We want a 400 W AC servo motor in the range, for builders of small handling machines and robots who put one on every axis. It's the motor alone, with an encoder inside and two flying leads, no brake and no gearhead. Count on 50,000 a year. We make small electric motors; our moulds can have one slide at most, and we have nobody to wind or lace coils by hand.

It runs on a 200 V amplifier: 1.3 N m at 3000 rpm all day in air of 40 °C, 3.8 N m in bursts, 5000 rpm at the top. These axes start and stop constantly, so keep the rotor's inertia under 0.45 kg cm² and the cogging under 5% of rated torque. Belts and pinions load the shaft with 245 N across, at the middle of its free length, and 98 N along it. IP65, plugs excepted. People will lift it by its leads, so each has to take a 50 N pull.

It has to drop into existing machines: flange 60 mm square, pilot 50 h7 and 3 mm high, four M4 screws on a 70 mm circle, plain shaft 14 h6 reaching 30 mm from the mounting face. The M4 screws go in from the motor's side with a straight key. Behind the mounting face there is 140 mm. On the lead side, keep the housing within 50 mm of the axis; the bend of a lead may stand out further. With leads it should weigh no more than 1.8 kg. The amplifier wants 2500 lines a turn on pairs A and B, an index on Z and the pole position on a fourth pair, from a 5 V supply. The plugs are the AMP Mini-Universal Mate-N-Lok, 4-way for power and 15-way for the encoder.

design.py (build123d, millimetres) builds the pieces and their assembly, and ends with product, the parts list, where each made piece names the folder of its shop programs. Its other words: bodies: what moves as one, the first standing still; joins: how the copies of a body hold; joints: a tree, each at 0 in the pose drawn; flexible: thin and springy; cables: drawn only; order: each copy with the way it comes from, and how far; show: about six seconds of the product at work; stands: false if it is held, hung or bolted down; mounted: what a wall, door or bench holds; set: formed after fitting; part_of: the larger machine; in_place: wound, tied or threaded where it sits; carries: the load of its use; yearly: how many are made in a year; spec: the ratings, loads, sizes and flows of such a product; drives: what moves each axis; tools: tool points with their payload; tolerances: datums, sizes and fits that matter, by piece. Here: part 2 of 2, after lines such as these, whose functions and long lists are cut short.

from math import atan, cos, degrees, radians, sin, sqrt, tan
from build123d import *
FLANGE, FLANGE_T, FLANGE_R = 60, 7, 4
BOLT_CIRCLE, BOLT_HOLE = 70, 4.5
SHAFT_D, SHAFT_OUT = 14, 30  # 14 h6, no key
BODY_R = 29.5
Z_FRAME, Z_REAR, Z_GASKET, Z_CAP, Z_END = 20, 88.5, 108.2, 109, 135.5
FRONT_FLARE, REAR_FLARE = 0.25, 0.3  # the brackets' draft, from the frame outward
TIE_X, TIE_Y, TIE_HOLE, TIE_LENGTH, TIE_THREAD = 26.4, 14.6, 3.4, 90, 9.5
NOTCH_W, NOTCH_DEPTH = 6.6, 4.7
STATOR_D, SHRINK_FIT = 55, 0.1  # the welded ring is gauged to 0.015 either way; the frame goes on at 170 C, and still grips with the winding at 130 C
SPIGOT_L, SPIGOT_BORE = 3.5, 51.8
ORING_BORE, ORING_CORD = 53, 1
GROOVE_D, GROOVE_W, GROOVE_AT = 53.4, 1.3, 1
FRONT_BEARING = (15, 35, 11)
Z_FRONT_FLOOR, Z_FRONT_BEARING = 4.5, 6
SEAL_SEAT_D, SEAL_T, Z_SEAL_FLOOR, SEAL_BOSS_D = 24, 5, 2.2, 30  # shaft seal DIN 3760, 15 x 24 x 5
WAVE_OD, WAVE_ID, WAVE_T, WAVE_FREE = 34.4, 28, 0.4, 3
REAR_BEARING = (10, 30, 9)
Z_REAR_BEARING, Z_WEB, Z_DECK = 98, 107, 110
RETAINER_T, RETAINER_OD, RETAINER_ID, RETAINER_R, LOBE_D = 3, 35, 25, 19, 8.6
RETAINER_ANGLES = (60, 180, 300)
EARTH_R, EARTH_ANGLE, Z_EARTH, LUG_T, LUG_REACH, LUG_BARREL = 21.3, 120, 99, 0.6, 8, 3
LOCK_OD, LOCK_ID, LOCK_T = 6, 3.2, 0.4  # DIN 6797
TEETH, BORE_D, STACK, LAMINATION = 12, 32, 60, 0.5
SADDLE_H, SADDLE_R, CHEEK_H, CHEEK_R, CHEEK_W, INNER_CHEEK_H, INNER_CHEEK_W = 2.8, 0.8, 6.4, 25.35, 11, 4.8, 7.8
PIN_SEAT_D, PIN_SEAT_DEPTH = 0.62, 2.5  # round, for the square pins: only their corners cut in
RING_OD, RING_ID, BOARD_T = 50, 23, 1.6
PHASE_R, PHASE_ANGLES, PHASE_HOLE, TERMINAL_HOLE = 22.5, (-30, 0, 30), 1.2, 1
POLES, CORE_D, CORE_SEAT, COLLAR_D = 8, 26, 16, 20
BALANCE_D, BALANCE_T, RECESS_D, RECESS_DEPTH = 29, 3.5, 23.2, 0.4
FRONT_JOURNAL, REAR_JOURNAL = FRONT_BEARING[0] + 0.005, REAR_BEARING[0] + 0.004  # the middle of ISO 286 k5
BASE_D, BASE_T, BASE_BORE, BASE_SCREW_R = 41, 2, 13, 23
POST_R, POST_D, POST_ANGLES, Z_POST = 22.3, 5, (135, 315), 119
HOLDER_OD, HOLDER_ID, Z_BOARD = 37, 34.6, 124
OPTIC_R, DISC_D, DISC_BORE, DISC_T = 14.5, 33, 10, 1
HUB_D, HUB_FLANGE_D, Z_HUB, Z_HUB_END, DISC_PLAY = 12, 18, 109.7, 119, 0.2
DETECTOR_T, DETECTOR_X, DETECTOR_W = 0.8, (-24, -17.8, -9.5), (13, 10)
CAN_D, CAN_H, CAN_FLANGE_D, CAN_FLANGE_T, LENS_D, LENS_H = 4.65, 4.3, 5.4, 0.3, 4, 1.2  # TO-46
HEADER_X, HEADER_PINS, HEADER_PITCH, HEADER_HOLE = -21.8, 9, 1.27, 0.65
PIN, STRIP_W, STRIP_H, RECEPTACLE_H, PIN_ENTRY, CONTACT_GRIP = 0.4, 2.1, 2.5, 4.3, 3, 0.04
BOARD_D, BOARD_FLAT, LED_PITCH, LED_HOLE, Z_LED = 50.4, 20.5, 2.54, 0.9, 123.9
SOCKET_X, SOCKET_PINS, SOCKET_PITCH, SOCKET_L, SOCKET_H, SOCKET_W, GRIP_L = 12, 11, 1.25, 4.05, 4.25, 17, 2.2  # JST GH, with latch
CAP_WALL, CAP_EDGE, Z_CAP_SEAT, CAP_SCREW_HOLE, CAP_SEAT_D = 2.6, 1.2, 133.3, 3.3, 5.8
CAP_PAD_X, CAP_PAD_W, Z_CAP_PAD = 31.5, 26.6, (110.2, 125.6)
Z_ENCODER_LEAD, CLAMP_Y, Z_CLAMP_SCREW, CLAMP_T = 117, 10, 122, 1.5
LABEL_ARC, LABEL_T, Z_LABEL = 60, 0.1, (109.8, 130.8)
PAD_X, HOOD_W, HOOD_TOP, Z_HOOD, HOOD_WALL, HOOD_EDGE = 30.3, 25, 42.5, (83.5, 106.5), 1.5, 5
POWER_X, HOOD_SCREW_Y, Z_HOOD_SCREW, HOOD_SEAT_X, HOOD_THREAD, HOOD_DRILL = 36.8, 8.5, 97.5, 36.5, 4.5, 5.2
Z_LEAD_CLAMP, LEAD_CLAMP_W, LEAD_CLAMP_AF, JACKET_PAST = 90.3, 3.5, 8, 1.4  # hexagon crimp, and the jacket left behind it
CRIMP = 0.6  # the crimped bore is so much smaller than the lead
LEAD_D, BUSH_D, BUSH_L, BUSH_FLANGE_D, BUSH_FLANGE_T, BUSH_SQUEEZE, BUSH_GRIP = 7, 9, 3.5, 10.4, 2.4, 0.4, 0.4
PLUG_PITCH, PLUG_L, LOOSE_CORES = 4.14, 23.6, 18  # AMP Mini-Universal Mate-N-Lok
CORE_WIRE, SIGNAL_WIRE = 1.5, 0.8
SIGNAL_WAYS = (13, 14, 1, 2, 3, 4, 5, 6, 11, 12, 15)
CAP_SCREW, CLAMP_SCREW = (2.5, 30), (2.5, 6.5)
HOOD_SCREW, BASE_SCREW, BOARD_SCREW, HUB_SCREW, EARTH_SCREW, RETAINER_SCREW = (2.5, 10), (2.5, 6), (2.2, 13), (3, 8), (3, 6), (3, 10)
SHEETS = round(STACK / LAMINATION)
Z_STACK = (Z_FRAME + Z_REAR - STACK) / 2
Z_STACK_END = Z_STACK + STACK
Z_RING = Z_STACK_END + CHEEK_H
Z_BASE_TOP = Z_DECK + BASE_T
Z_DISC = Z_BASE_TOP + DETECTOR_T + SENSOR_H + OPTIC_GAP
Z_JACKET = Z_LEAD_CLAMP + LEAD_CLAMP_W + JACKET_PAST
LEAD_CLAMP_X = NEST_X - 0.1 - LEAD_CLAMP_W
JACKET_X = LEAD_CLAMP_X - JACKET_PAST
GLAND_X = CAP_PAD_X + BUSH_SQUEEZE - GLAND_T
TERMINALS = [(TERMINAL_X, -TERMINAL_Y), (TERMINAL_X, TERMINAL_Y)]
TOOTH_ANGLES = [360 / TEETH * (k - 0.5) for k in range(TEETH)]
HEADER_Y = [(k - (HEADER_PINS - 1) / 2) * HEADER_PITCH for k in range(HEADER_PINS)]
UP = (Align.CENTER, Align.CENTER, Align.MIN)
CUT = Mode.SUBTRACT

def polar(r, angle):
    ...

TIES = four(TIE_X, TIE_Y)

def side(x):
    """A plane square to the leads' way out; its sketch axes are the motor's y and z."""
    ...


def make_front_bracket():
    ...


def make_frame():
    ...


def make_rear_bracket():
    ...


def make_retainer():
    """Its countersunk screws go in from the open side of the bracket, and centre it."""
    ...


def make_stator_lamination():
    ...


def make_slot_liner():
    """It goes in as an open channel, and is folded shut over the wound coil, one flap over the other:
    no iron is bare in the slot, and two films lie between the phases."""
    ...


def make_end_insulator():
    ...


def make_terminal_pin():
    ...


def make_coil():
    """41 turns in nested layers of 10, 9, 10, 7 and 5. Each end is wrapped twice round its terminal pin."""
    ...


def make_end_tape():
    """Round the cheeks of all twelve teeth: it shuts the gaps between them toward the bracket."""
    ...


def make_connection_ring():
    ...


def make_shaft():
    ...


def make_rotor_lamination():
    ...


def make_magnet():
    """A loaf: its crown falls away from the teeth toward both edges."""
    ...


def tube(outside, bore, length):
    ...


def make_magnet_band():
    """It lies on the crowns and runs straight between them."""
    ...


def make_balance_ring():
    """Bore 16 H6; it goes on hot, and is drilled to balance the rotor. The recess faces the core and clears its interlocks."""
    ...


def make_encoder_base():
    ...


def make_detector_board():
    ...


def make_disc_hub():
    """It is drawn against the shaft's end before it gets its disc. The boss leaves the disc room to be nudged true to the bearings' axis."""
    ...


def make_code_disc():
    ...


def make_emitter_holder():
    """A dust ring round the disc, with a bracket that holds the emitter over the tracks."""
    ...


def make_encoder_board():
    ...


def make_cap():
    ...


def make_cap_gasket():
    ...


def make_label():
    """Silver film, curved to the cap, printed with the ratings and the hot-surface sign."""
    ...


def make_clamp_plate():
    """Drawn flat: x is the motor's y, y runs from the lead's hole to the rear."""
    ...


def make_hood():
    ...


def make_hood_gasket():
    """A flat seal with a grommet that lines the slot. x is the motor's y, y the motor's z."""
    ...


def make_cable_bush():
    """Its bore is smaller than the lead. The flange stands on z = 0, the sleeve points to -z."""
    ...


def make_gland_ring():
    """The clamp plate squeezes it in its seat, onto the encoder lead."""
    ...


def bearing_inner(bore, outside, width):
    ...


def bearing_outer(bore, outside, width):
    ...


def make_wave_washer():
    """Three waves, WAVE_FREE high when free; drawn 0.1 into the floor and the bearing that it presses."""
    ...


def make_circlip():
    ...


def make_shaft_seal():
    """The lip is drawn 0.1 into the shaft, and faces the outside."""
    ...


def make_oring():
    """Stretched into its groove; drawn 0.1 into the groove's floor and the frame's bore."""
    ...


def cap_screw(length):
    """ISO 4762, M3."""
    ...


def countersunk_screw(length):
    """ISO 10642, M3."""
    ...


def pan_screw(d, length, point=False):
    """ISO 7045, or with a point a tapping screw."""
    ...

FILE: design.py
def make_earth_lug():
    with BuildPart() as part:
        with BuildSketch():
            Circle(2.75)
            with Locations((LUG_REACH / 2, 0)):
                Rectangle(LUG_REACH, 2.4)
            Circle(1.6, mode=CUT)
        extrude(amount=LUG_T)
        with BuildSketch(side(LUG_REACH)):
            with Locations((0, LUG_BARREL / 2)):
                Circle(LUG_BARREL / 2)
        extrude(amount=-4)
    return part.part


def make_lock_washer():
    with BuildPart() as part:
        add(tube(LOCK_OD, LOCK_ID, LOCK_T))
        with PolarLocations(LOCK_OD / 2, 6):
            Box(1.4, 1.2, LOCK_T, align=UP, mode=CUT)
    return part.part


def make_lead_clamp():
    """A ferrule, crimped to a hexagon on the lead's jacket. In hood and cap it bears on a wall against pull, and its flats lie between two more against twist."""
    with BuildPart() as part:
        with BuildSketch() as ferrule:
            RegularPolygon(LEAD_CLAMP_AF / 2, 6, major_radius=False)
            fillet(ferrule.vertices(), 1)
            Circle((LEAD_D - CRIMP) / 2, mode=CUT)
        extrude(amount=LEAD_CLAMP_W)
    return part.part


def make_emitter():
    """A point source at the focus of the lens in its can."""
    flange, can, lens = CAN_FLANGE_D / 2, CAN_D / 2, LENS_D / 2
    with BuildPart() as part:
        with BuildSketch(Plane.XZ):
            with BuildLine():
                Polyline((0, CAN_H + LENS_H), (0, 0), (flange, 0), (flange, CAN_FLANGE_T), (can, CAN_FLANGE_T), (can, CAN_H), (lens, CAN_H))
                TangentArc((0, CAN_H + LENS_H), (lens, CAN_H), tangent=(1, 0))
            make_face()
        revolve(axis=Axis.Z)
        with BuildSketch():
            with GridLocations(LED_PITCH, 0, 2, 1):
                Rectangle(0.5, 0.5)
        extrude(amount=-4)
    return part.part


def make_header():
    """Stands on the detector board, whose top is z = 0, and reaches into the receptacle."""
    reach = Z_BOARD - RECEPTACLE_H + PIN_ENTRY - Z_BASE_TOP
    with BuildPart() as part:
        Box(STRIP_W, HEADER_PINS * HEADER_PITCH, STRIP_H, align=UP)
        with Locations([(0, y, -DETECTOR_T - 0.8) for y in HEADER_Y]):
            Box(PIN, PIN, reach + 0.8, align=UP)
    return part.part


def make_receptacle():
    """Hangs under the encoder board; its mouth is z = 0."""
    with BuildPart() as part:
        Box(STRIP_W, HEADER_PINS * HEADER_PITCH, RECEPTACLE_H, align=UP)
        with Locations([(0, y, 0) for y in HEADER_Y]):
            Box(PIN, PIN, RECEPTACLE_H + BOARD_T + 0.8, align=UP)
            Box(PIN - CONTACT_GRIP, PIN - CONTACT_GRIP, PIN_ENTRY + 0.6, align=UP, mode=CUT)
    return part.part


def make_board_socket():
    with BuildPart() as part:
        Box(SOCKET_L, SOCKET_W, SOCKET_H, align=UP)
        with Locations((0.5, 0, 0.5)):
            Box(SOCKET_L - 1, SOCKET_W - 1.4, SOCKET_H - 1, align=UP, mode=CUT)
    return part.part


def make_board_plug():
    with BuildPart() as part:
        with Locations((0.5, 0, 0.5)):
            Box(SOCKET_L - 1, SOCKET_W - 1.4 + CONTACT_GRIP, SOCKET_H - 1, align=UP)
        with Locations(((SOCKET_L + GRIP_L) / 2, 0, 0.1)):
            Box(GRIP_L, SOCKET_W - 1, SOCKET_H - 0.1, align=UP)
    return part.part


def plug_ways(columns, rows):
    return [((c - (columns - 1) / 2) * PLUG_PITCH, (r - (rows - 1) / 2) * PLUG_PITCH) for r in range(rows) for c in range(columns)]


def plug_size(ways):
    return ways * PLUG_PITCH + 1.5


def lead_plug(columns, rows):
    """The wires enter at z = 0; the latch is on the +y side."""
    half, roof = PLUG_L / 2, plug_size(rows) / 2
    with BuildPart() as part:
        Box(plug_size(columns), plug_size(rows), half, align=UP)
        with BuildSketch(Plane.XY.offset(half)):
            with Locations(plug_ways(columns, rows)):
                RectangleRounded(3.5, 3.5, 0.7)
                Circle(1, mode=CUT)
        extrude(amount=half)
        with BuildSketch():
            with Locations(plug_ways(columns, rows)):
                Circle(1.4)
        extrude(amount=3, mode=CUT)
        with BuildSketch(Plane.YZ):
            Polygon((roof, 8), (roof + 1.6, 8), (roof + 2, 2), (roof + 3, 2), (roof + 2.6, 19), (roof + 1.6, 20.5), (roof + 0.6, 18), (roof + 1.6, 18), (roof + 1.6, 10), (roof, 10), align=None)
        extrude(amount=1.8, both=True)
    return part.part


# Places

MOTOR = Location(Plane((0, 0, FLANGE / 2), x_dir=(0, 1, 0), z_dir=(1, 0, 0)))
FLIP = Rot(X=180)
POWER_PLUG = Location(Plane((-64, 112, plug_size(2) / 2), x_dir=(0, 1, 0), z_dir=(-1, 0, 0))) * Rot(Z=180)
ENCODER_PLUG = Location(Plane((13, 194, plug_size(3) / 2), x_dir=(-1, 0.33, 0), z_dir=(0.33, 1, 0)))
LUG = Rot(Z=EARTH_ANGLE) * Pos(EARTH_R, 0, Z_EARTH) * Rot(Z=-104) * FLIP


def at(z, x=0, y=0):
    return MOTOR * Pos(x, y, z)


def on_side(x, y=0, z=0):
    return MOTOR * Location(side(x)) * Pos(y, z)


def on_tooth(angle, z):
    return MOTOR * Rot(Z=angle) * Pos(0, 0, z)


def way(point, heading, frame=MOTOR):
    """A point that a cable passes, given in that frame, and its heading there."""
    place = frame * Pos(*point)
    return ["stator", list(place.position), list((place * Pos(*heading)).position - place.position)]


if __name__ == "__main__":
    stator_lamination, rotor_lamination = make_stator_lamination(), make_rotor_lamination()
    liner, insulator, coil, magnet = make_slot_liner(), make_end_insulator(), make_coil(), make_magnet()
    terminal_pin, end_tape = make_terminal_pin(), make_end_tape()
    balance_ring, oring, lead_clamp = make_balance_ring(), make_oring(), make_lead_clamp()
    tie_screw, retainer_screw = cap_screw(TIE_LENGTH), countersunk_screw(RETAINER_SCREW[1])
    hub_screw, earth_screw, cover_screw, hood_screw, base_screw = (pan_screw(*size) for size in (HUB_SCREW, EARTH_SCREW, CAP_SCREW, HOOD_SCREW, BASE_SCREW))
    clamp_screw, board_screw = (pan_screw(*size, point=True) for size in (CLAMP_SCREW, BOARD_SCREW))
    middle, groove = Z_STACK + STACK / 2, GROOVE_AT + GROOVE_W / 2
    label_place = at(sum(Z_LABEL) / 2, y=BODY_R + REAR_FLARE * (Z_END - sum(Z_LABEL) / 2) / (Z_END - Z_CAP)) * Rot(X=degrees(atan(REAR_FLARE / (Z_END - Z_CAP)))) * Pos(0, -BODY_R - REAR_FLARE / 2)
    assembly = Compound(children=[
        MOTOR * make_front_bracket(),  # Front bracket-1
        MOTOR * make_frame(),  # Frame-1
        MOTOR * make_rear_bracket(),  # Rear bracket-1
        at(Z_FRAME + groove) * oring,  # O-ring-1
        at(Z_REAR - groove) * oring,  # O-ring-2
        *[at(NOTCH_DEPTH, x, y) * FLIP * tie_screw for x, y in TIES],  # Tie screw
        *[on_tooth(a, Z_STACK + k * LAMINATION) * stator_lamination for a in TOOTH_ANGLES for k in range(SHEETS)],  # Stator lamination
        *[on_tooth(a, middle) * Rot(X=turn) * liner for a in TOOTH_ANGLES for turn in (0, 180)],  # Slot liner
        *[on_tooth(a, middle) * Rot(X=turn) * Pos(0, 0, STACK / 2) * insulator for a in TOOTH_ANGLES for turn in (0, 180)],  # End insulator
        *[on_tooth(a, middle) * coil for a in TOOTH_ANGLES],  # Coil
        *[on_tooth(a, Z_STACK_END + INNER_CHEEK_H - PIN_SEAT_DEPTH) * Pos(x, y) * terminal_pin for a in TOOTH_ANGLES for x, y in TERMINALS],  # Terminal pin
        *[at(z) * end_tape for z in (Z_STACK_END, Z_STACK - CHEEK_H)],  # End tape
        at(Z_RING) * make_connection_ring(),  # Connection ring-1
        MOTOR * make_shaft(),  # Shaft-1
        *[at(Z_STACK + k * LAMINATION) * rotor_lamination for k in range(SHEETS)],  # Rotor lamination
        *[on_tooth(360 / POLES * k, Z_STACK) * magnet for k in range(POLES)],  # Magnet
        at(Z_STACK) * make_magnet_band(),  # Magnet band-1
        *[at(middle) * Rot(X=turn) * Pos(0, 0, -STACK / 2 - BALANCE_T) * balance_ring for turn in (0, 180)],  # Balance ring
        at(Z_FRONT_BEARING) * bearing_inner(*FRONT_BEARING),  # Front bearing inner-1
        at(Z_FRONT_BEARING) * bearing_outer(*FRONT_BEARING),  # Front bearing outer-1
        at((Z_FRONT_FLOOR + Z_FRONT_BEARING - WAVE_T) / 2) * make_wave_washer(),  # Wave washer-1
        at(Z_SEAL_FLOOR) * FLIP * make_shaft_seal(),  # Shaft seal-1
        at(Z_REAR_BEARING) * bearing_inner(*REAR_BEARING),  # Rear bearing inner-1
        at(Z_REAR_BEARING) * bearing_outer(*REAR_BEARING),  # Rear bearing outer-1
        at(Z_WEB) * make_circlip(),  # Circlip-1
        at(Z_REAR_BEARING - RETAINER_T) * make_retainer(),  # Retainer-1
        *[at(Z_REAR_BEARING - RETAINER_T + 0.04, *polar(RETAINER_R, a)) * FLIP * retainer_screw for a in RETAINER_ANGLES],  # Retainer screw
        MOTOR * LUG * make_earth_lug(),  # Earth lug-1
        MOTOR * LUG * Pos(0, 0, LUG_T) * make_lock_washer(),  # Lock washer-1
        MOTOR * LUG * Pos(0, 0, LUG_T + LOCK_T) * earth_screw,  # Earth screw-1
        at(Z_DECK) * make_encoder_base(),  # Encoder base-1
        *[at(Z_BASE_TOP, y=s * BASE_SCREW_R) * base_screw for s in (1, -1)],  # Base screw
        at(Z_BASE_TOP) * make_detector_board(),  # Detector board-1
        at(Z_BASE_TOP + DETECTOR_T, HEADER_X) * make_header(),  # Header-1
        at(Z_BOARD - RECEPTACLE_H, HEADER_X) * make_receptacle(),  # Receptacle-1
        MOTOR * make_disc_hub(),  # Disc hub-1
        at(Z_DISC) * make_code_disc(),  # Code disc-1
        at(Z_HUB_END) * hub_screw,  # Hub screw-1
        MOTOR * make_emitter_holder(),  # Emitter holder-1
        at(Z_LED, -OPTIC_R) * Rot(Z=90) * FLIP * make_emitter(),  # Emitter-1
        at(Z_BOARD) * make_encoder_board(),  # Encoder board-1
        at(Z_BOARD + BOARD_T, SOCKET_X) * Rot(Z=180) * make_board_socket(),  # Board socket-1
        at(Z_BOARD + BOARD_T, SOCKET_X) * Rot(Z=180) * make_board_plug(),  # Board plug-1
        *[at(Z_BOARD + BOARD_T, *polar(POST_R, a)) * board_screw for a in POST_ANGLES],  # Board screw
        at(Z_GASKET) * make_cap_gasket(),  # Cap gasket-1
        MOTOR * make_cap(),  # Cap-1
        *[at(Z_CAP_SEAT, x, y) * cover_screw for x, y in TIES],  # Cap screw
        label_place * make_label(),  # Label-1
        on_side(GLAND_X, z=Z_ENCODER_LEAD) * make_gland_ring(),  # Gland ring-1
        on_side(CAP_PAD_X, z=Z_ENCODER_LEAD) * make_clamp_plate(),  # Clamp plate-1
        *[on_side(CAP_PAD_X + CLAMP_T, s * CLAMP_Y, Z_CLAMP_SCREW) * clamp_screw for s in (1, -1)],  # Clamp screw
        on_side(PAD_X) * make_hood_gasket(),  # Hood gasket-1
        MOTOR * make_hood(),  # Hood-1
        at(Z_HOOD[0] + 0.2, POWER_X) * FLIP * make_cable_bush(),  # Cable bush-1
        at(Z_LEAD_CLAMP, POWER_X) * lead_clamp,  # Lead clamp-1
        on_side(LEAD_CLAMP_X, z=Z_ENCODER_LEAD) * Rot(Z=90) * lead_clamp,  # Lead clamp-2
        *[on_side(HOOD_SEAT_X, s * HOOD_SCREW_Y, Z_HOOD_SCREW) * hood_screw for s in (1, -1)],  # Hood screw
        POWER_PLUG * lead_plug(2, 2),  # Power plug-1
        ENCODER_PLUG * lead_plug(5, 3),  # Encoder plug-1
    ])


def copies(name, count, first=1):
    return [f"{name}-{k}" for k in range(first, first + count)]


def put(names, source, travel):
    return {"put": [names] if isinstance(names, str) else names, "from": list(source), "travel": travel}


def outward(angle):
    return 0, *polar(1, angle)


def cable(d, finish, *through):
    return {"d": d, "finish": finish, "through": list(through)}


FRONT, REAR, SIDE, ABOVE = (-1, 0, 0), (1, 0, 0), (0, 1, 0), (0, 0, 1)
WORLD = Location()
CREAM = "#e6e5cf paint"
STACKS = [copies("Stator lamination", SHEETS, k * SHEETS + 1) for k in range(TEETH)]
CORE, MAGNETS, PINS = copies("Rotor lamination", SHEETS), copies("Magnet", POLES), copies("Terminal pin", 2 * TEETH)


def tooth_steps(k):
    a = TOOTH_ANGLES[k]
    return [*[put(sheet, REAR, 3) for sheet in STACKS[k]],
            put(f"Slot liner-{2 * k + 1}", outward(a + 90), 8), put(f"Slot liner-{2 * k + 2}", outward(a - 90), 8),
            put(f"End insulator-{2 * k + 1}", REAR, 8), put(f"End insulator-{2 * k + 2}", FRONT, 8),
            put(copies("Terminal pin", 2, 2 * k + 1), REAR, 8), {"put": [f"Coil-{k + 1}"], "in_place": "wound"}]


def fan(plug, spot, d, finish):
    """A core from the end of its jacket into its way of the plug."""
    return cable(d, finish, way((spot[0] / 4, spot[1] / 4, -LOOSE_CORES), (0, 0, 1), plug), way((*spot, -2), (0, 0, 1), plug), way((*spot, 3), (0, 0, 1), plug))


def phase_core(angle, finish):
    """A phase from the end of the jacket, through the slot, to its pad on the connection ring."""
    pad, s = polar(PHASE_R, angle), angle / PHASE_ANGLES[2]
    return cable(CORE_WIRE, finish, way((POWER_X - 0.8, 1.7 * s, Z_JACKET), (0, 0, 1)), way((PAD_X - 0.5, 1.6 * s, 100.2), (-1, 0, 0)),
                 *([way((21.3, 5.2 * s, 99.4), (-0.6, 0.76 * s, -0.25))] if s else []), way((*pad, Z_RING + BOARD_T), (0, 0, -1)))


def signal_core(k, finish):
    """A core of the encoder lead: from the end of the jacket past the board, over the socket and back into the plug.
    Its 50 mm let the cap lie beside the motor while the plug goes in."""
    y, level = ((SOCKET_PINS - 1) / 2 - k) * SOCKET_PITCH, Z_BOARD + BOARD_T + SOCKET_H / 2
    across, up = polar(2.2, 180 * k / (SOCKET_PINS - 1))
    bend, start, top, mouth = 3 * SIGNAL_WIRE, Z_ENCODER_LEAD + (-1) ** k * up, Z_END - CAP_WALL - 0.6, SOCKET_X - SOCKET_L / 2 - GRIP_L
    rise, turn = JACKET_X - bend, mouth - 7
    return cable(SIGNAL_WIRE, finish, way((JACKET_X, across, start), (-1, 0, 0)), way((rise, 0.55 * y, start + bend), (0, 0.06 * y, 1)),
                 way((rise, y, top - bend), (0, 0, 1)), way((rise - bend, y, top), (-1, 0, 0)), way((turn, y, top), (-1, 0, 0)),
                 way((turn - bend, y, top - bend), (0, 0, -1)), way((turn, y, top - 2 * bend), (1, 0, 0)), way((mouth, y, level), (1, 0, 0)))


PHASE_COLOURS = ["red plastic", "white plastic", "black plastic"]
SIGNAL_COLOURS = [f"{c} plastic" for c in ("white", "black", "red", "pink", "green", "blue", "yellow", "orange", "#8fc8e8", "purple", "grey")]

product = {
    "name": "AC servo motor, 400 W, 60 mm flange",
    "yearly": 50000,
    "pieces": {
        "Front bracket": {"folder": "front_bracket", "material": "aluminium A380", "finish": CREAM},
        "Frame": {"folder": "frame", "material": "aluminium 6063-T6", "finish": CREAM},
        "Rear bracket": {"folder": "rear_bracket", "material": "aluminium A380", "finish": CREAM},
        "Stator lamination": {"folder": "stator_lamination", "material": "electrical steel M400-50A", "finish": "steel"},
        "Slot liner": {"folder": "slot_liner", "material": "PET", "finish": "white plastic", "flexible": True, "set": True},
        "End insulator": {"folder": "end_insulator", "material": "PBT-GF30 V0", "finish": "#e9e2c8 plastic"},
        "Connection ring": {"folder": "connection_ring", "material": "FR4", "finish": "green plastic"},
        "Shaft": {"folder": "shaft", "material": "steel C45", "finish": "steel"},
        "Rotor lamination": {"folder": "rotor_lamination", "material": "electrical steel M400-50A", "finish": "steel"},
        "Balance ring": {"folder": "balance_ring", "material": "brass C360", "finish": "brass"},
        "Retainer": {"folder": "retainer", "material": "structural steel S355", "finish": "zinc steel"},
        "Encoder base": {"folder": "encoder_base", "material": "PPS-GF40", "finish": "black plastic"},
        "Detector board": {"folder": "detector_board", "material": "FR4", "finish": "green plastic"},
        "Disc hub": {"folder": "disc_hub", "material": "brass C360", "finish": "brass"},
        "Emitter holder": {"folder": "emitter_holder", "material": "PBT-GF30", "finish": "black plastic"},
        "Encoder board": {"folder": "encoder_board", "material": "FR4", "finish": "green plastic"},
        "Cap gasket": {"folder": "cap_gasket", "material": "rubber NBR", "finish": "#8a6420 rubber"},
        "Cap": {"folder": "cap", "material": "PBT-GF30 V0", "finish": "#e0dfcc plastic"},
        "Label": {"folder": "label", "material": "PET", "finish": "#d3dadd plastic", "flexible": True},
        "Clamp plate": {"folder": "clamp_plate", "material": "steel DC01", "finish": "zinc steel"},
        "Cable bush": {"folder": "cable_bush", "material": "rubber NBR", "finish": "#cfcba4 rubber"},
        "Gland ring": {"folder": "gland_ring", "material": "rubber NBR", "finish": "black rubber"},
        "Hood gasket": {"folder": "hood_gasket", "material": "rubber NBR", "finish": "#8a6420 rubber"},
        "Hood": {"folder": "hood", "material": "PBT-GF30 V0", "finish": "#8b969b plastic"},
        "Coil": {"bought": "enamelled copper winding wire 0.6 mm, 0.64 over all, class F, 41 turns of a 200 V 2.55 A motor winding", "material": "copper", "finish": "copper", "grams": 15.2},
        "Terminal pin": {"bought": "coil former terminal pin, 0.5 square x 6.5, tinned, pointed", "material": "brass C260", "finish": "tin"},
        "End tape": {"bought": "self-adhesive polyester insulating tape, class B, 6.4 x 0.05, two turns", "material": "PET", "finish": "yellow plastic", "flexible": True},
        "Magnet": {"bought": "NdFeB loaf magnet N45SH, 8 x 2.4 x 60, seat R13, crown R8.5, nickel plated, magnetised through its thickness", "material": "steel", "finish": "nickel", "grams": 8.1},
        "Magnet band": {"bought": "aramid thread wetted with epoxy", "material": "fabric", "finish": "#c9a227 plastic", "grams": 0.75},
        "Front bearing inner": {"bought": "BEARING 6202"},
        "Front bearing outer": {"bought": "BEARING 6202"},
        "Rear bearing inner": {"bought": "BEARING 6200"},
        "Rear bearing outer": {"bought": "BEARING 6200"},
        "Wave washer": {"bought": "wave spring washer for a 35 mm bearing, 28 x 34.4 x 0.4, free height 3", "material": "spring steel", "finish": "blackened steel", "grams": 1, "flexible": True},
        "Circlip": {"bought": "circlip DIN 471 10x1", "material": "spring steel", "finish": "blackened steel", "grams": 0.4, "flexible": True},
        "Shaft seal": {"bought": "radial shaft seal DIN 3760 A 15x24x5, NBR", "material": "rubber NBR", "finish": "black rubber", "grams": 2},
        "O-ring": {"bought": f"ORING {ORING_BORE}x{ORING_CORD}"},
        "Tie screw": {"bought": f"through bolt M3 x {TIE_LENGTH}, class 12.9, head as ISO 4762", "material": "steel", "finish": "blackened steel",
                      "threads": [{"male": True, "d": 3, "pitch": 0.5, "from": [0, 0, 18 - TIE_LENGTH], "to": [0, 0, -TIE_LENGTH]}]},
        "Retainer screw": {"bought": "ISO10642 M%gx%g" % RETAINER_SCREW},
        "Earth screw": {"bought": "ISO7045 M%gx%g" % EARTH_SCREW},
        "Base screw": {"bought": "ISO7045 M%gx%g" % BASE_SCREW},
        "Hub screw": {"bought": "ISO7045 M%gx%g" % HUB_SCREW},
        "Board screw": {"bought": "TAPPING %gx%g" % BOARD_SCREW},
        "Cap screw": {"bought": "ISO7045 M%gx%g" % CAP_SCREW, "finish": "blackened steel"},
        "Clamp screw": {"bought": "TAPPING %gx%g" % CLAMP_SCREW, "finish": "zinc steel"},
        "Hood screw": {"bought": "ISO7045 M%gx%g" % HOOD_SCREW, "finish": "blackened steel"},
        "Earth lug": {"bought": "crimp ring terminal 1.25-3, earth", "material": "copper", "finish": "tin"},
        "Lock washer": {"bought": "toothed lock washer DIN 6797 A 3.2", "material": "spring steel", "finish": "zinc steel", "grams": 0.05},
        "Lead clamp": {"bought": "crimp ferrule for a 7 mm cable, hexagon 8 across flats, 3.5 long", "material": "brass C260", "finish": "nickel", "grams": 0.5},
        "Code disc": {"bought": "encoder code disc, chrome on glass, 33 x 10 x 1, 2500 lines, index and three pole tracks, for the sensor iC-PT3325", "material": "glass", "finish": "clear", "grams": 2},
        "Emitter": {"bought": "collimated encoder LED, 850 nm, 50 mA, to 125 C: 50 um point source in a TO-46 can with lens, beam 4 mm", "material": "steel", "finish": "nickel", "grams": 0.3},
        "Header": {"bought": "pin header 1 x 9, pitch 1.27", "material": "brass C260", "finish": "black plastic", "grams": 0.2},
        "Receptacle": {"bought": "socket strip 1 x 9, pitch 1.27, 4.3 high", "material": "phosphor bronze", "finish": "black plastic", "grams": 0.2},
        "Board socket": {"bought": "socket JST SM11B-GHS-TB, 11 ways, to 105 C", "material": "PA6", "finish": "#eee8d5 plastic", "grams": 0.4},
        "Board plug": {"bought": "keyed latching plug JST GHR-11V-S, 11 ways, to 105 C", "material": "PA6", "finish": "white plastic", "grams": 0.2},
        "Power plug": {"bought": "keyed plug AMP 172167-1, 4 ways, 600 V 9 A", "material": "PA6", "finish": "#efe9cf plastic", "grams": 3},
        "Encoder plug": {"bought": "keyed plug AMP 172171-1, 15 ways", "material": "PA6", "finish": "#efe9cf plastic", "grams": 9},
    },
    "bodies": {
        "stator": ["Front bracket-1"],
        "rotor": ["Shaft-1", *CORE, *MAGNETS, "Magnet band-1", *copies("Balance ring", 2), "Front bearing inner-1", "Rear bearing inner-1", "Circlip-1", "Disc hub-1", "Code disc-1", "Hub screw-1"],
    },
    "joins": [
        *[[a, b, "weld"] for stack in STACKS for a, b in zip(stack, stack[1:])],  # laser seam in the notch on each tooth's back
        *[[STACKS[k - 1][SHEETS // 2], STACKS[k][SHEETS // 2], "weld"] for k in range(TEETH)],  # the laser seam in the relief over each tongue runs the stack's whole length
        ["Frame-1", STACKS[0][SHEETS // 2], "press"],
        *[[pin, f"End insulator-{k // 2 * 2 + 1}", "press"] for k, pin in enumerate(PINS)],
        *[[pin, other, "solder"] for k, pin in enumerate(PINS) for other in (f"Coil-{k // 2 + 1}", "Connection ring-1")],
        *[[f"End tape-{k % 2 + 1}", f"End insulator-{k + 1}", "glue"] for k in range(2 * TEETH)],
        *[["Shaft-1", name, "press"] for name in (*copies("Balance ring", 2), "Front bearing inner-1", "Rear bearing inner-1")],
        *[["Shaft-1", sheet, "glue"] for sheet in CORE],  # retaining compound takes up the key's play
        ["Balance ring-1", CORE[0], "glue"], ["Balance ring-2", CORE[-1], "glue"],  # the same compound, so that the rings stay put when hot
        *[["Magnet band-1", name, "glue"] for name in MAGNETS],  # the band's resin makes one sleeve of the magnets
        ["Magnet-1", CORE[SHEETS // 2], "glue"],
        ["Code disc-1", "Disc hub-1", "glue"],
        ["Detector board-1", "Encoder base-1", "glue"],
        ["Header-1", "Detector board-1", "solder"],
        *[[name, "Encoder board-1", "solder"] for name in ("Receptacle-1", "Emitter-1", "Board socket-1")],
        ["Header-1", "Receptacle-1", "press"], ["Board plug-1", "Board socket-1", "press"],  # sprung contacts that unplug by hand
        ["Shaft seal-1", "Front bracket-1", "press"],
        ["Cable bush-1", "Hood-1", "press"],
        ["Label-1", "Cap-1", "glue"],
    ],
    "tolerances": {
        "Frame": {"features": [{"at": [STATOR_D / 2, 0, z], "size": "JS7"} for z in (Z_FRAME + SPIGOT_L / 2, Z_STACK + STACK / 2)]},
        "Shaft": {"features": [{"at": [d / 2, 0, z + bearing[2] / 2], "size": "js5"}
                               for d, z, bearing in ((FRONT_JOURNAL, Z_FRONT_BEARING, FRONT_BEARING), (REAR_JOURNAL, Z_REAR_BEARING, REAR_BEARING))]},
    },
    "joints": [{"name": "shaft", "type": "hinge", "on": "stator", "moves": "rotor", "at": [Z_FRONT_BEARING, 0, FLANGE / 2], "axis": [1, 0, 0]}],
    # 4 x 41 turns a phase give 0.51 N m per ampere with the magnets hot: 2.55 A rated, and 8 A peak as the teeth saturate; 5000 rpm at most.
    "drives": [{"joint": "shaft", "by": ["Coil-1", "Magnet-1"], "rated": 1.3, "peak": 3.8, "speed": 30000, "brake": False}],
    "tools": [{"on": "Shaft-1", "at": [-SHAFT_OUT / 2, 0, FLANGE / 2], "payload_kg": 25}],
    # Rails, both from the machine's servo amplifier, which has the fuses and the overload trip, and whose stop circuit cuts the first:
    #   motor, three phases of 101 V at rated speed, 2.55 A, 8 A peak: power plug 1 U, 2 V, 3 W, by the power lead (4 x 0.5 mm2) to the
    #     connection ring and its twelve coils in star; 4 earth, to the lug in the rear bracket
    #   encoder, 5 V, 0.1 A: encoder plug 13 (5 V) and 14 (0 V), by the encoder lead to the encoder board, and by the header to the detector board, whose sensor
    #     feeds and regulates the emitter. The pairs A (1, 2), B (3, 4), Z (5, 6) and RX (pole position; 11, 12) and the shield (15) return by the same lead
    # There is no brake, fan or temperature sensor.
    "cables": [
        cable(LEAD_D, "black rubber", way((POWER_X, 0, Z_JACKET), (0, 0, -1)), way((POWER_X, 0, Z_HOOD[0] - 8), (0, 0, -1)),
              *[way(p, h, WORLD) for p, h in [((58, 36.5, 29), (-1, 0, -0.08)), ((36.7, 46, 27), (-0.66, 0.74, -0.13)), ((16.6, 73.8, 21), (-0.56, 0.8, -0.17)),
                                              ((-7.8, 99.5, 16), (-0.82, 0.55, -0.17)), ((-28, 109, 10), (-1, 0.15, -0.28))]],
              way((0, 0, -LOOSE_CORES), (0, 0, 1), POWER_PLUG)),
        cable(LEAD_D, "black rubber", way((JACKET_X, 0, Z_ENCODER_LEAD), (1, 0, 0)), way((CAP_PAD_X + CLAMP_T, 0, Z_ENCODER_LEAD), (1, 0, 0)),
              *[way(p, h, WORLD) for p, h in [((99, 50.5, 27.5), (-1, 0.1, -0.1)), ((69, 46.5, 21), (-0.9, -0.25, -0.25)), ((54, 45, 17.5), (-1, 0.15, -0.15)), ((39.5, 58.5, 16), (-0.5, 0.86, -0.1)),
                                              ((23.1, 91.3, 12), (-0.48, 0.86, -0.13)), ((1.5, 122.5, 7), (-0.62, 0.77, -0.13)), ((-2.8, 145, 5), (0.25, 1, 0))]],
              way((0, 0, -LOOSE_CORES), (0, 0, 1), ENCODER_PLUG)),
        *[phase_core(a, finish) for a, finish in zip(PHASE_ANGLES, PHASE_COLOURS)],
        cable(CORE_WIRE, "#8db81e plastic", way((POWER_X + 1.2, 0, Z_JACKET), (0, 0, 1)), way((PAD_X - 0.5, 0, 102.1), (-1, 0, 0)), way((*polar(21.8, 20), 102), (-0.4, 0.92, -0.05)),
              way((*polar(24, 60), 99.3), (-0.87, 0.5, -0.1)), way((LUG_REACH, 0, LUG_BARREL / 2), (-1, 0, 0), MOTOR * LUG)),
        *[signal_core(k, finish) for k, finish in enumerate(SIGNAL_COLOURS)],
        *[fan(POWER_PLUG, spot, CORE_WIRE, finish) for spot, finish in zip(plug_ways(2, 2), [*PHASE_COLOURS, "#8db81e plastic"])],
        *[fan(ENCODER_PLUG, plug_ways(5, 3)[n - 1], SIGNAL_WIRE, finish) for n, finish in zip(SIGNAL_WAYS, SIGNAL_COLOURS)],
    ],

    # The sheets interlock in the die's choke and leave it as packs; they are listed one by one
    # Stator: a jig holds the teeth by their weld notches and the hot frame by its tie holes, and the frame drops onto the stack as far as its land.
    #   It is dipped in varnish and baked standing on that land, with the pins and the frame's skin, seats and holes masked. Only then does it get the
    #   connection ring with its PVC lead. The stator is the same at every tooth: the ring goes on with its phase pads toward the leads.
    # Leads: each comes with its lead clamp crimped on, and gets its plug's housing last. The phase cores are soldered into the loose connection ring.
    #   The power lead's free end is threaded out through the rear bracket's slot, which passes the clamp too; the earth core lets the bracket
    #   lie 50 mm off while its lug is screwed down. The lead is drawn out as the bracket closes, and gasket and hood slide up it until the clamp seats.
    #   The encoder lead is threaded out through the cap in the same way.
    # Rotor: it goes in from the front on a guide mandrel, and into the rear bearing while a sleeve backs the inner ring through the deck.
    # Disc: it is laid in UV adhesive on the fastened hub, with its index over the sensor while a direct current locks the rotor. Then the shaft is
    #   turned under a microscope, the disc is nudged until its tracks are within 0.005 of the axis, and the adhesive is cured through the glass.
    # Encoder: with the shaft driven and the encoder live, its base is turned to the back EMF's zero and screwed down through the board's notches.
    "order": [
        *[{"group": f"tooth {k + 1}", "steps": tooth_steps(k)} for k in range(TEETH)],
        {"group": "rotor", "steps": [
            put("Shaft-1", REAR, 10), put("Balance ring-1", REAR, 102), *[put(sheet, REAR, 97) for sheet in CORE], put("Balance ring-2", REAR, 40),
            *[put(name, outward(360 / POLES * k), 10) for k, name in enumerate(MAGNETS)], {"put": ["Magnet band-1"], "in_place": "wound"},
            put(["Front bearing inner-1", "Front bearing outer-1"], FRONT, 50)]},
        {"group": "rear end", "steps": [
            put("Rear bracket-1", REAR, 10), put(["Rear bearing inner-1", "Rear bearing outer-1"], FRONT, 25), put("Retainer-1", FRONT, 20), put(copies("Retainer screw", 3), FRONT, 25),
            put("O-ring-2", FRONT, 8), put("Earth lug-1", FRONT, 20), put("Lock washer-1", FRONT, 20), put("Earth screw-1", FRONT, 25)]},
        {"group": "front end", "steps": [put("Front bracket-1", FRONT, 10), put("O-ring-1", REAR, 8), put("Wave washer-1", REAR, 25)]},
        {"group": "detector", "steps": [put("Encoder base-1", REAR, 10), put("Detector board-1", REAR, 10), put("Header-1", REAR, 10)]},
        {"group": "board", "steps": [put("Encoder board-1", REAR, 10), put("Board socket-1", REAR, 10), put(["Emitter-1", "Receptacle-1"], FRONT, 10)]},
        {"group": "cap", "steps": [
            put("Cap-1", REAR, 10), {"put": ["Lead clamp-2"], "path": [[0, -8, 0], [-15, 0, 0]]},
            put("Gland ring-1", SIDE, 10), put("Clamp plate-1", SIDE, 10), put(copies("Clamp screw", 2), SIDE, 12)]},
        {"group": "hood", "steps": [put("Hood-1", SIDE, 10), put("Cable bush-1", FRONT, 10), {"put": ["Lead clamp-1"], "path": [[8, 0, 0], [0, -12, 0]]}]},
        *[put(f"@tooth {k + 1}", REAR, 82) for k in range(TEETH)], {"put": copies("End tape", 2), "in_place": "wound"},
        put("Frame-1", FRONT, 77), put("Connection ring-1", REAR, 10), put("@rear end", REAR, 15),
        put("@rotor", FRONT, 107), put("Circlip-1", REAR, 15), put("@front end", FRONT, 60), put(copies("Tie screw", 4), FRONT, 100), put("Shaft seal-1", FRONT, 40),
        put("@detector", REAR, 15), put("Disc hub-1", REAR, 20), put("Hub screw-1", REAR, 15), put("Code disc-1", REAR, 10),
        put("Emitter holder-1", REAR, 20), put("@board", REAR, 15), put(copies("Board screw", 2), REAR, 20), put("Cap gasket-1", REAR, 25),
        put("Board plug-1", outward(180), 8), put(copies("Base screw", 2), REAR, 25), put("@cap", REAR, 30), put(copies("Cap screw", 4), REAR, 35),
        put("Hood gasket-1", SIDE, 10), put("@hood", SIDE, 15), put(copies("Hood screw", 2), SIDE, 20),
        put("Label-1", ABOVE, 10), put(["Power plug-1", "Encoder plug-1"], ABOVE, 20),
    ],
    "show": [{"move": {"shaft": 90}, "seconds": 0.7}, {"move": {"shaft": 270}, "seconds": 0.9}, {"move": {"shaft": -180}, "seconds": 1.4}, {"move": {"shaft": 1440}, "seconds": 3, "steady": True}],
    "stands": False,
    "part_of": "servo axis of a machine, fed by its amplifier",
    "mounted": ["Front bracket-1"],
    "carries": [{"on": ["Shaft-1"], "newtons": 245}],
    "spec": {
        "grams": 1800,
        "volts": 200, "watts": 400, "ip": 65,  # 200 V is the amplifier's supply, and IP65 leaves out the two plugs
        "mates": [["Front bracket-1", f"PCD {BOLT_CIRCLE}"]],
        "loads": [{"on": "Shaft-1", "newtons": 245, "way": [0, 0, -1], "at": [-SHAFT_OUT / 2, 0, FLANGE / 2]},
                  {"on": "Shaft-1", "newtons": 98, "way": [1, 0, 0], "at": [-SHAFT_OUT, 0, FLANGE / 2]}, {"joint": "shaft", "newton_metres": 3.8}],
    },
}
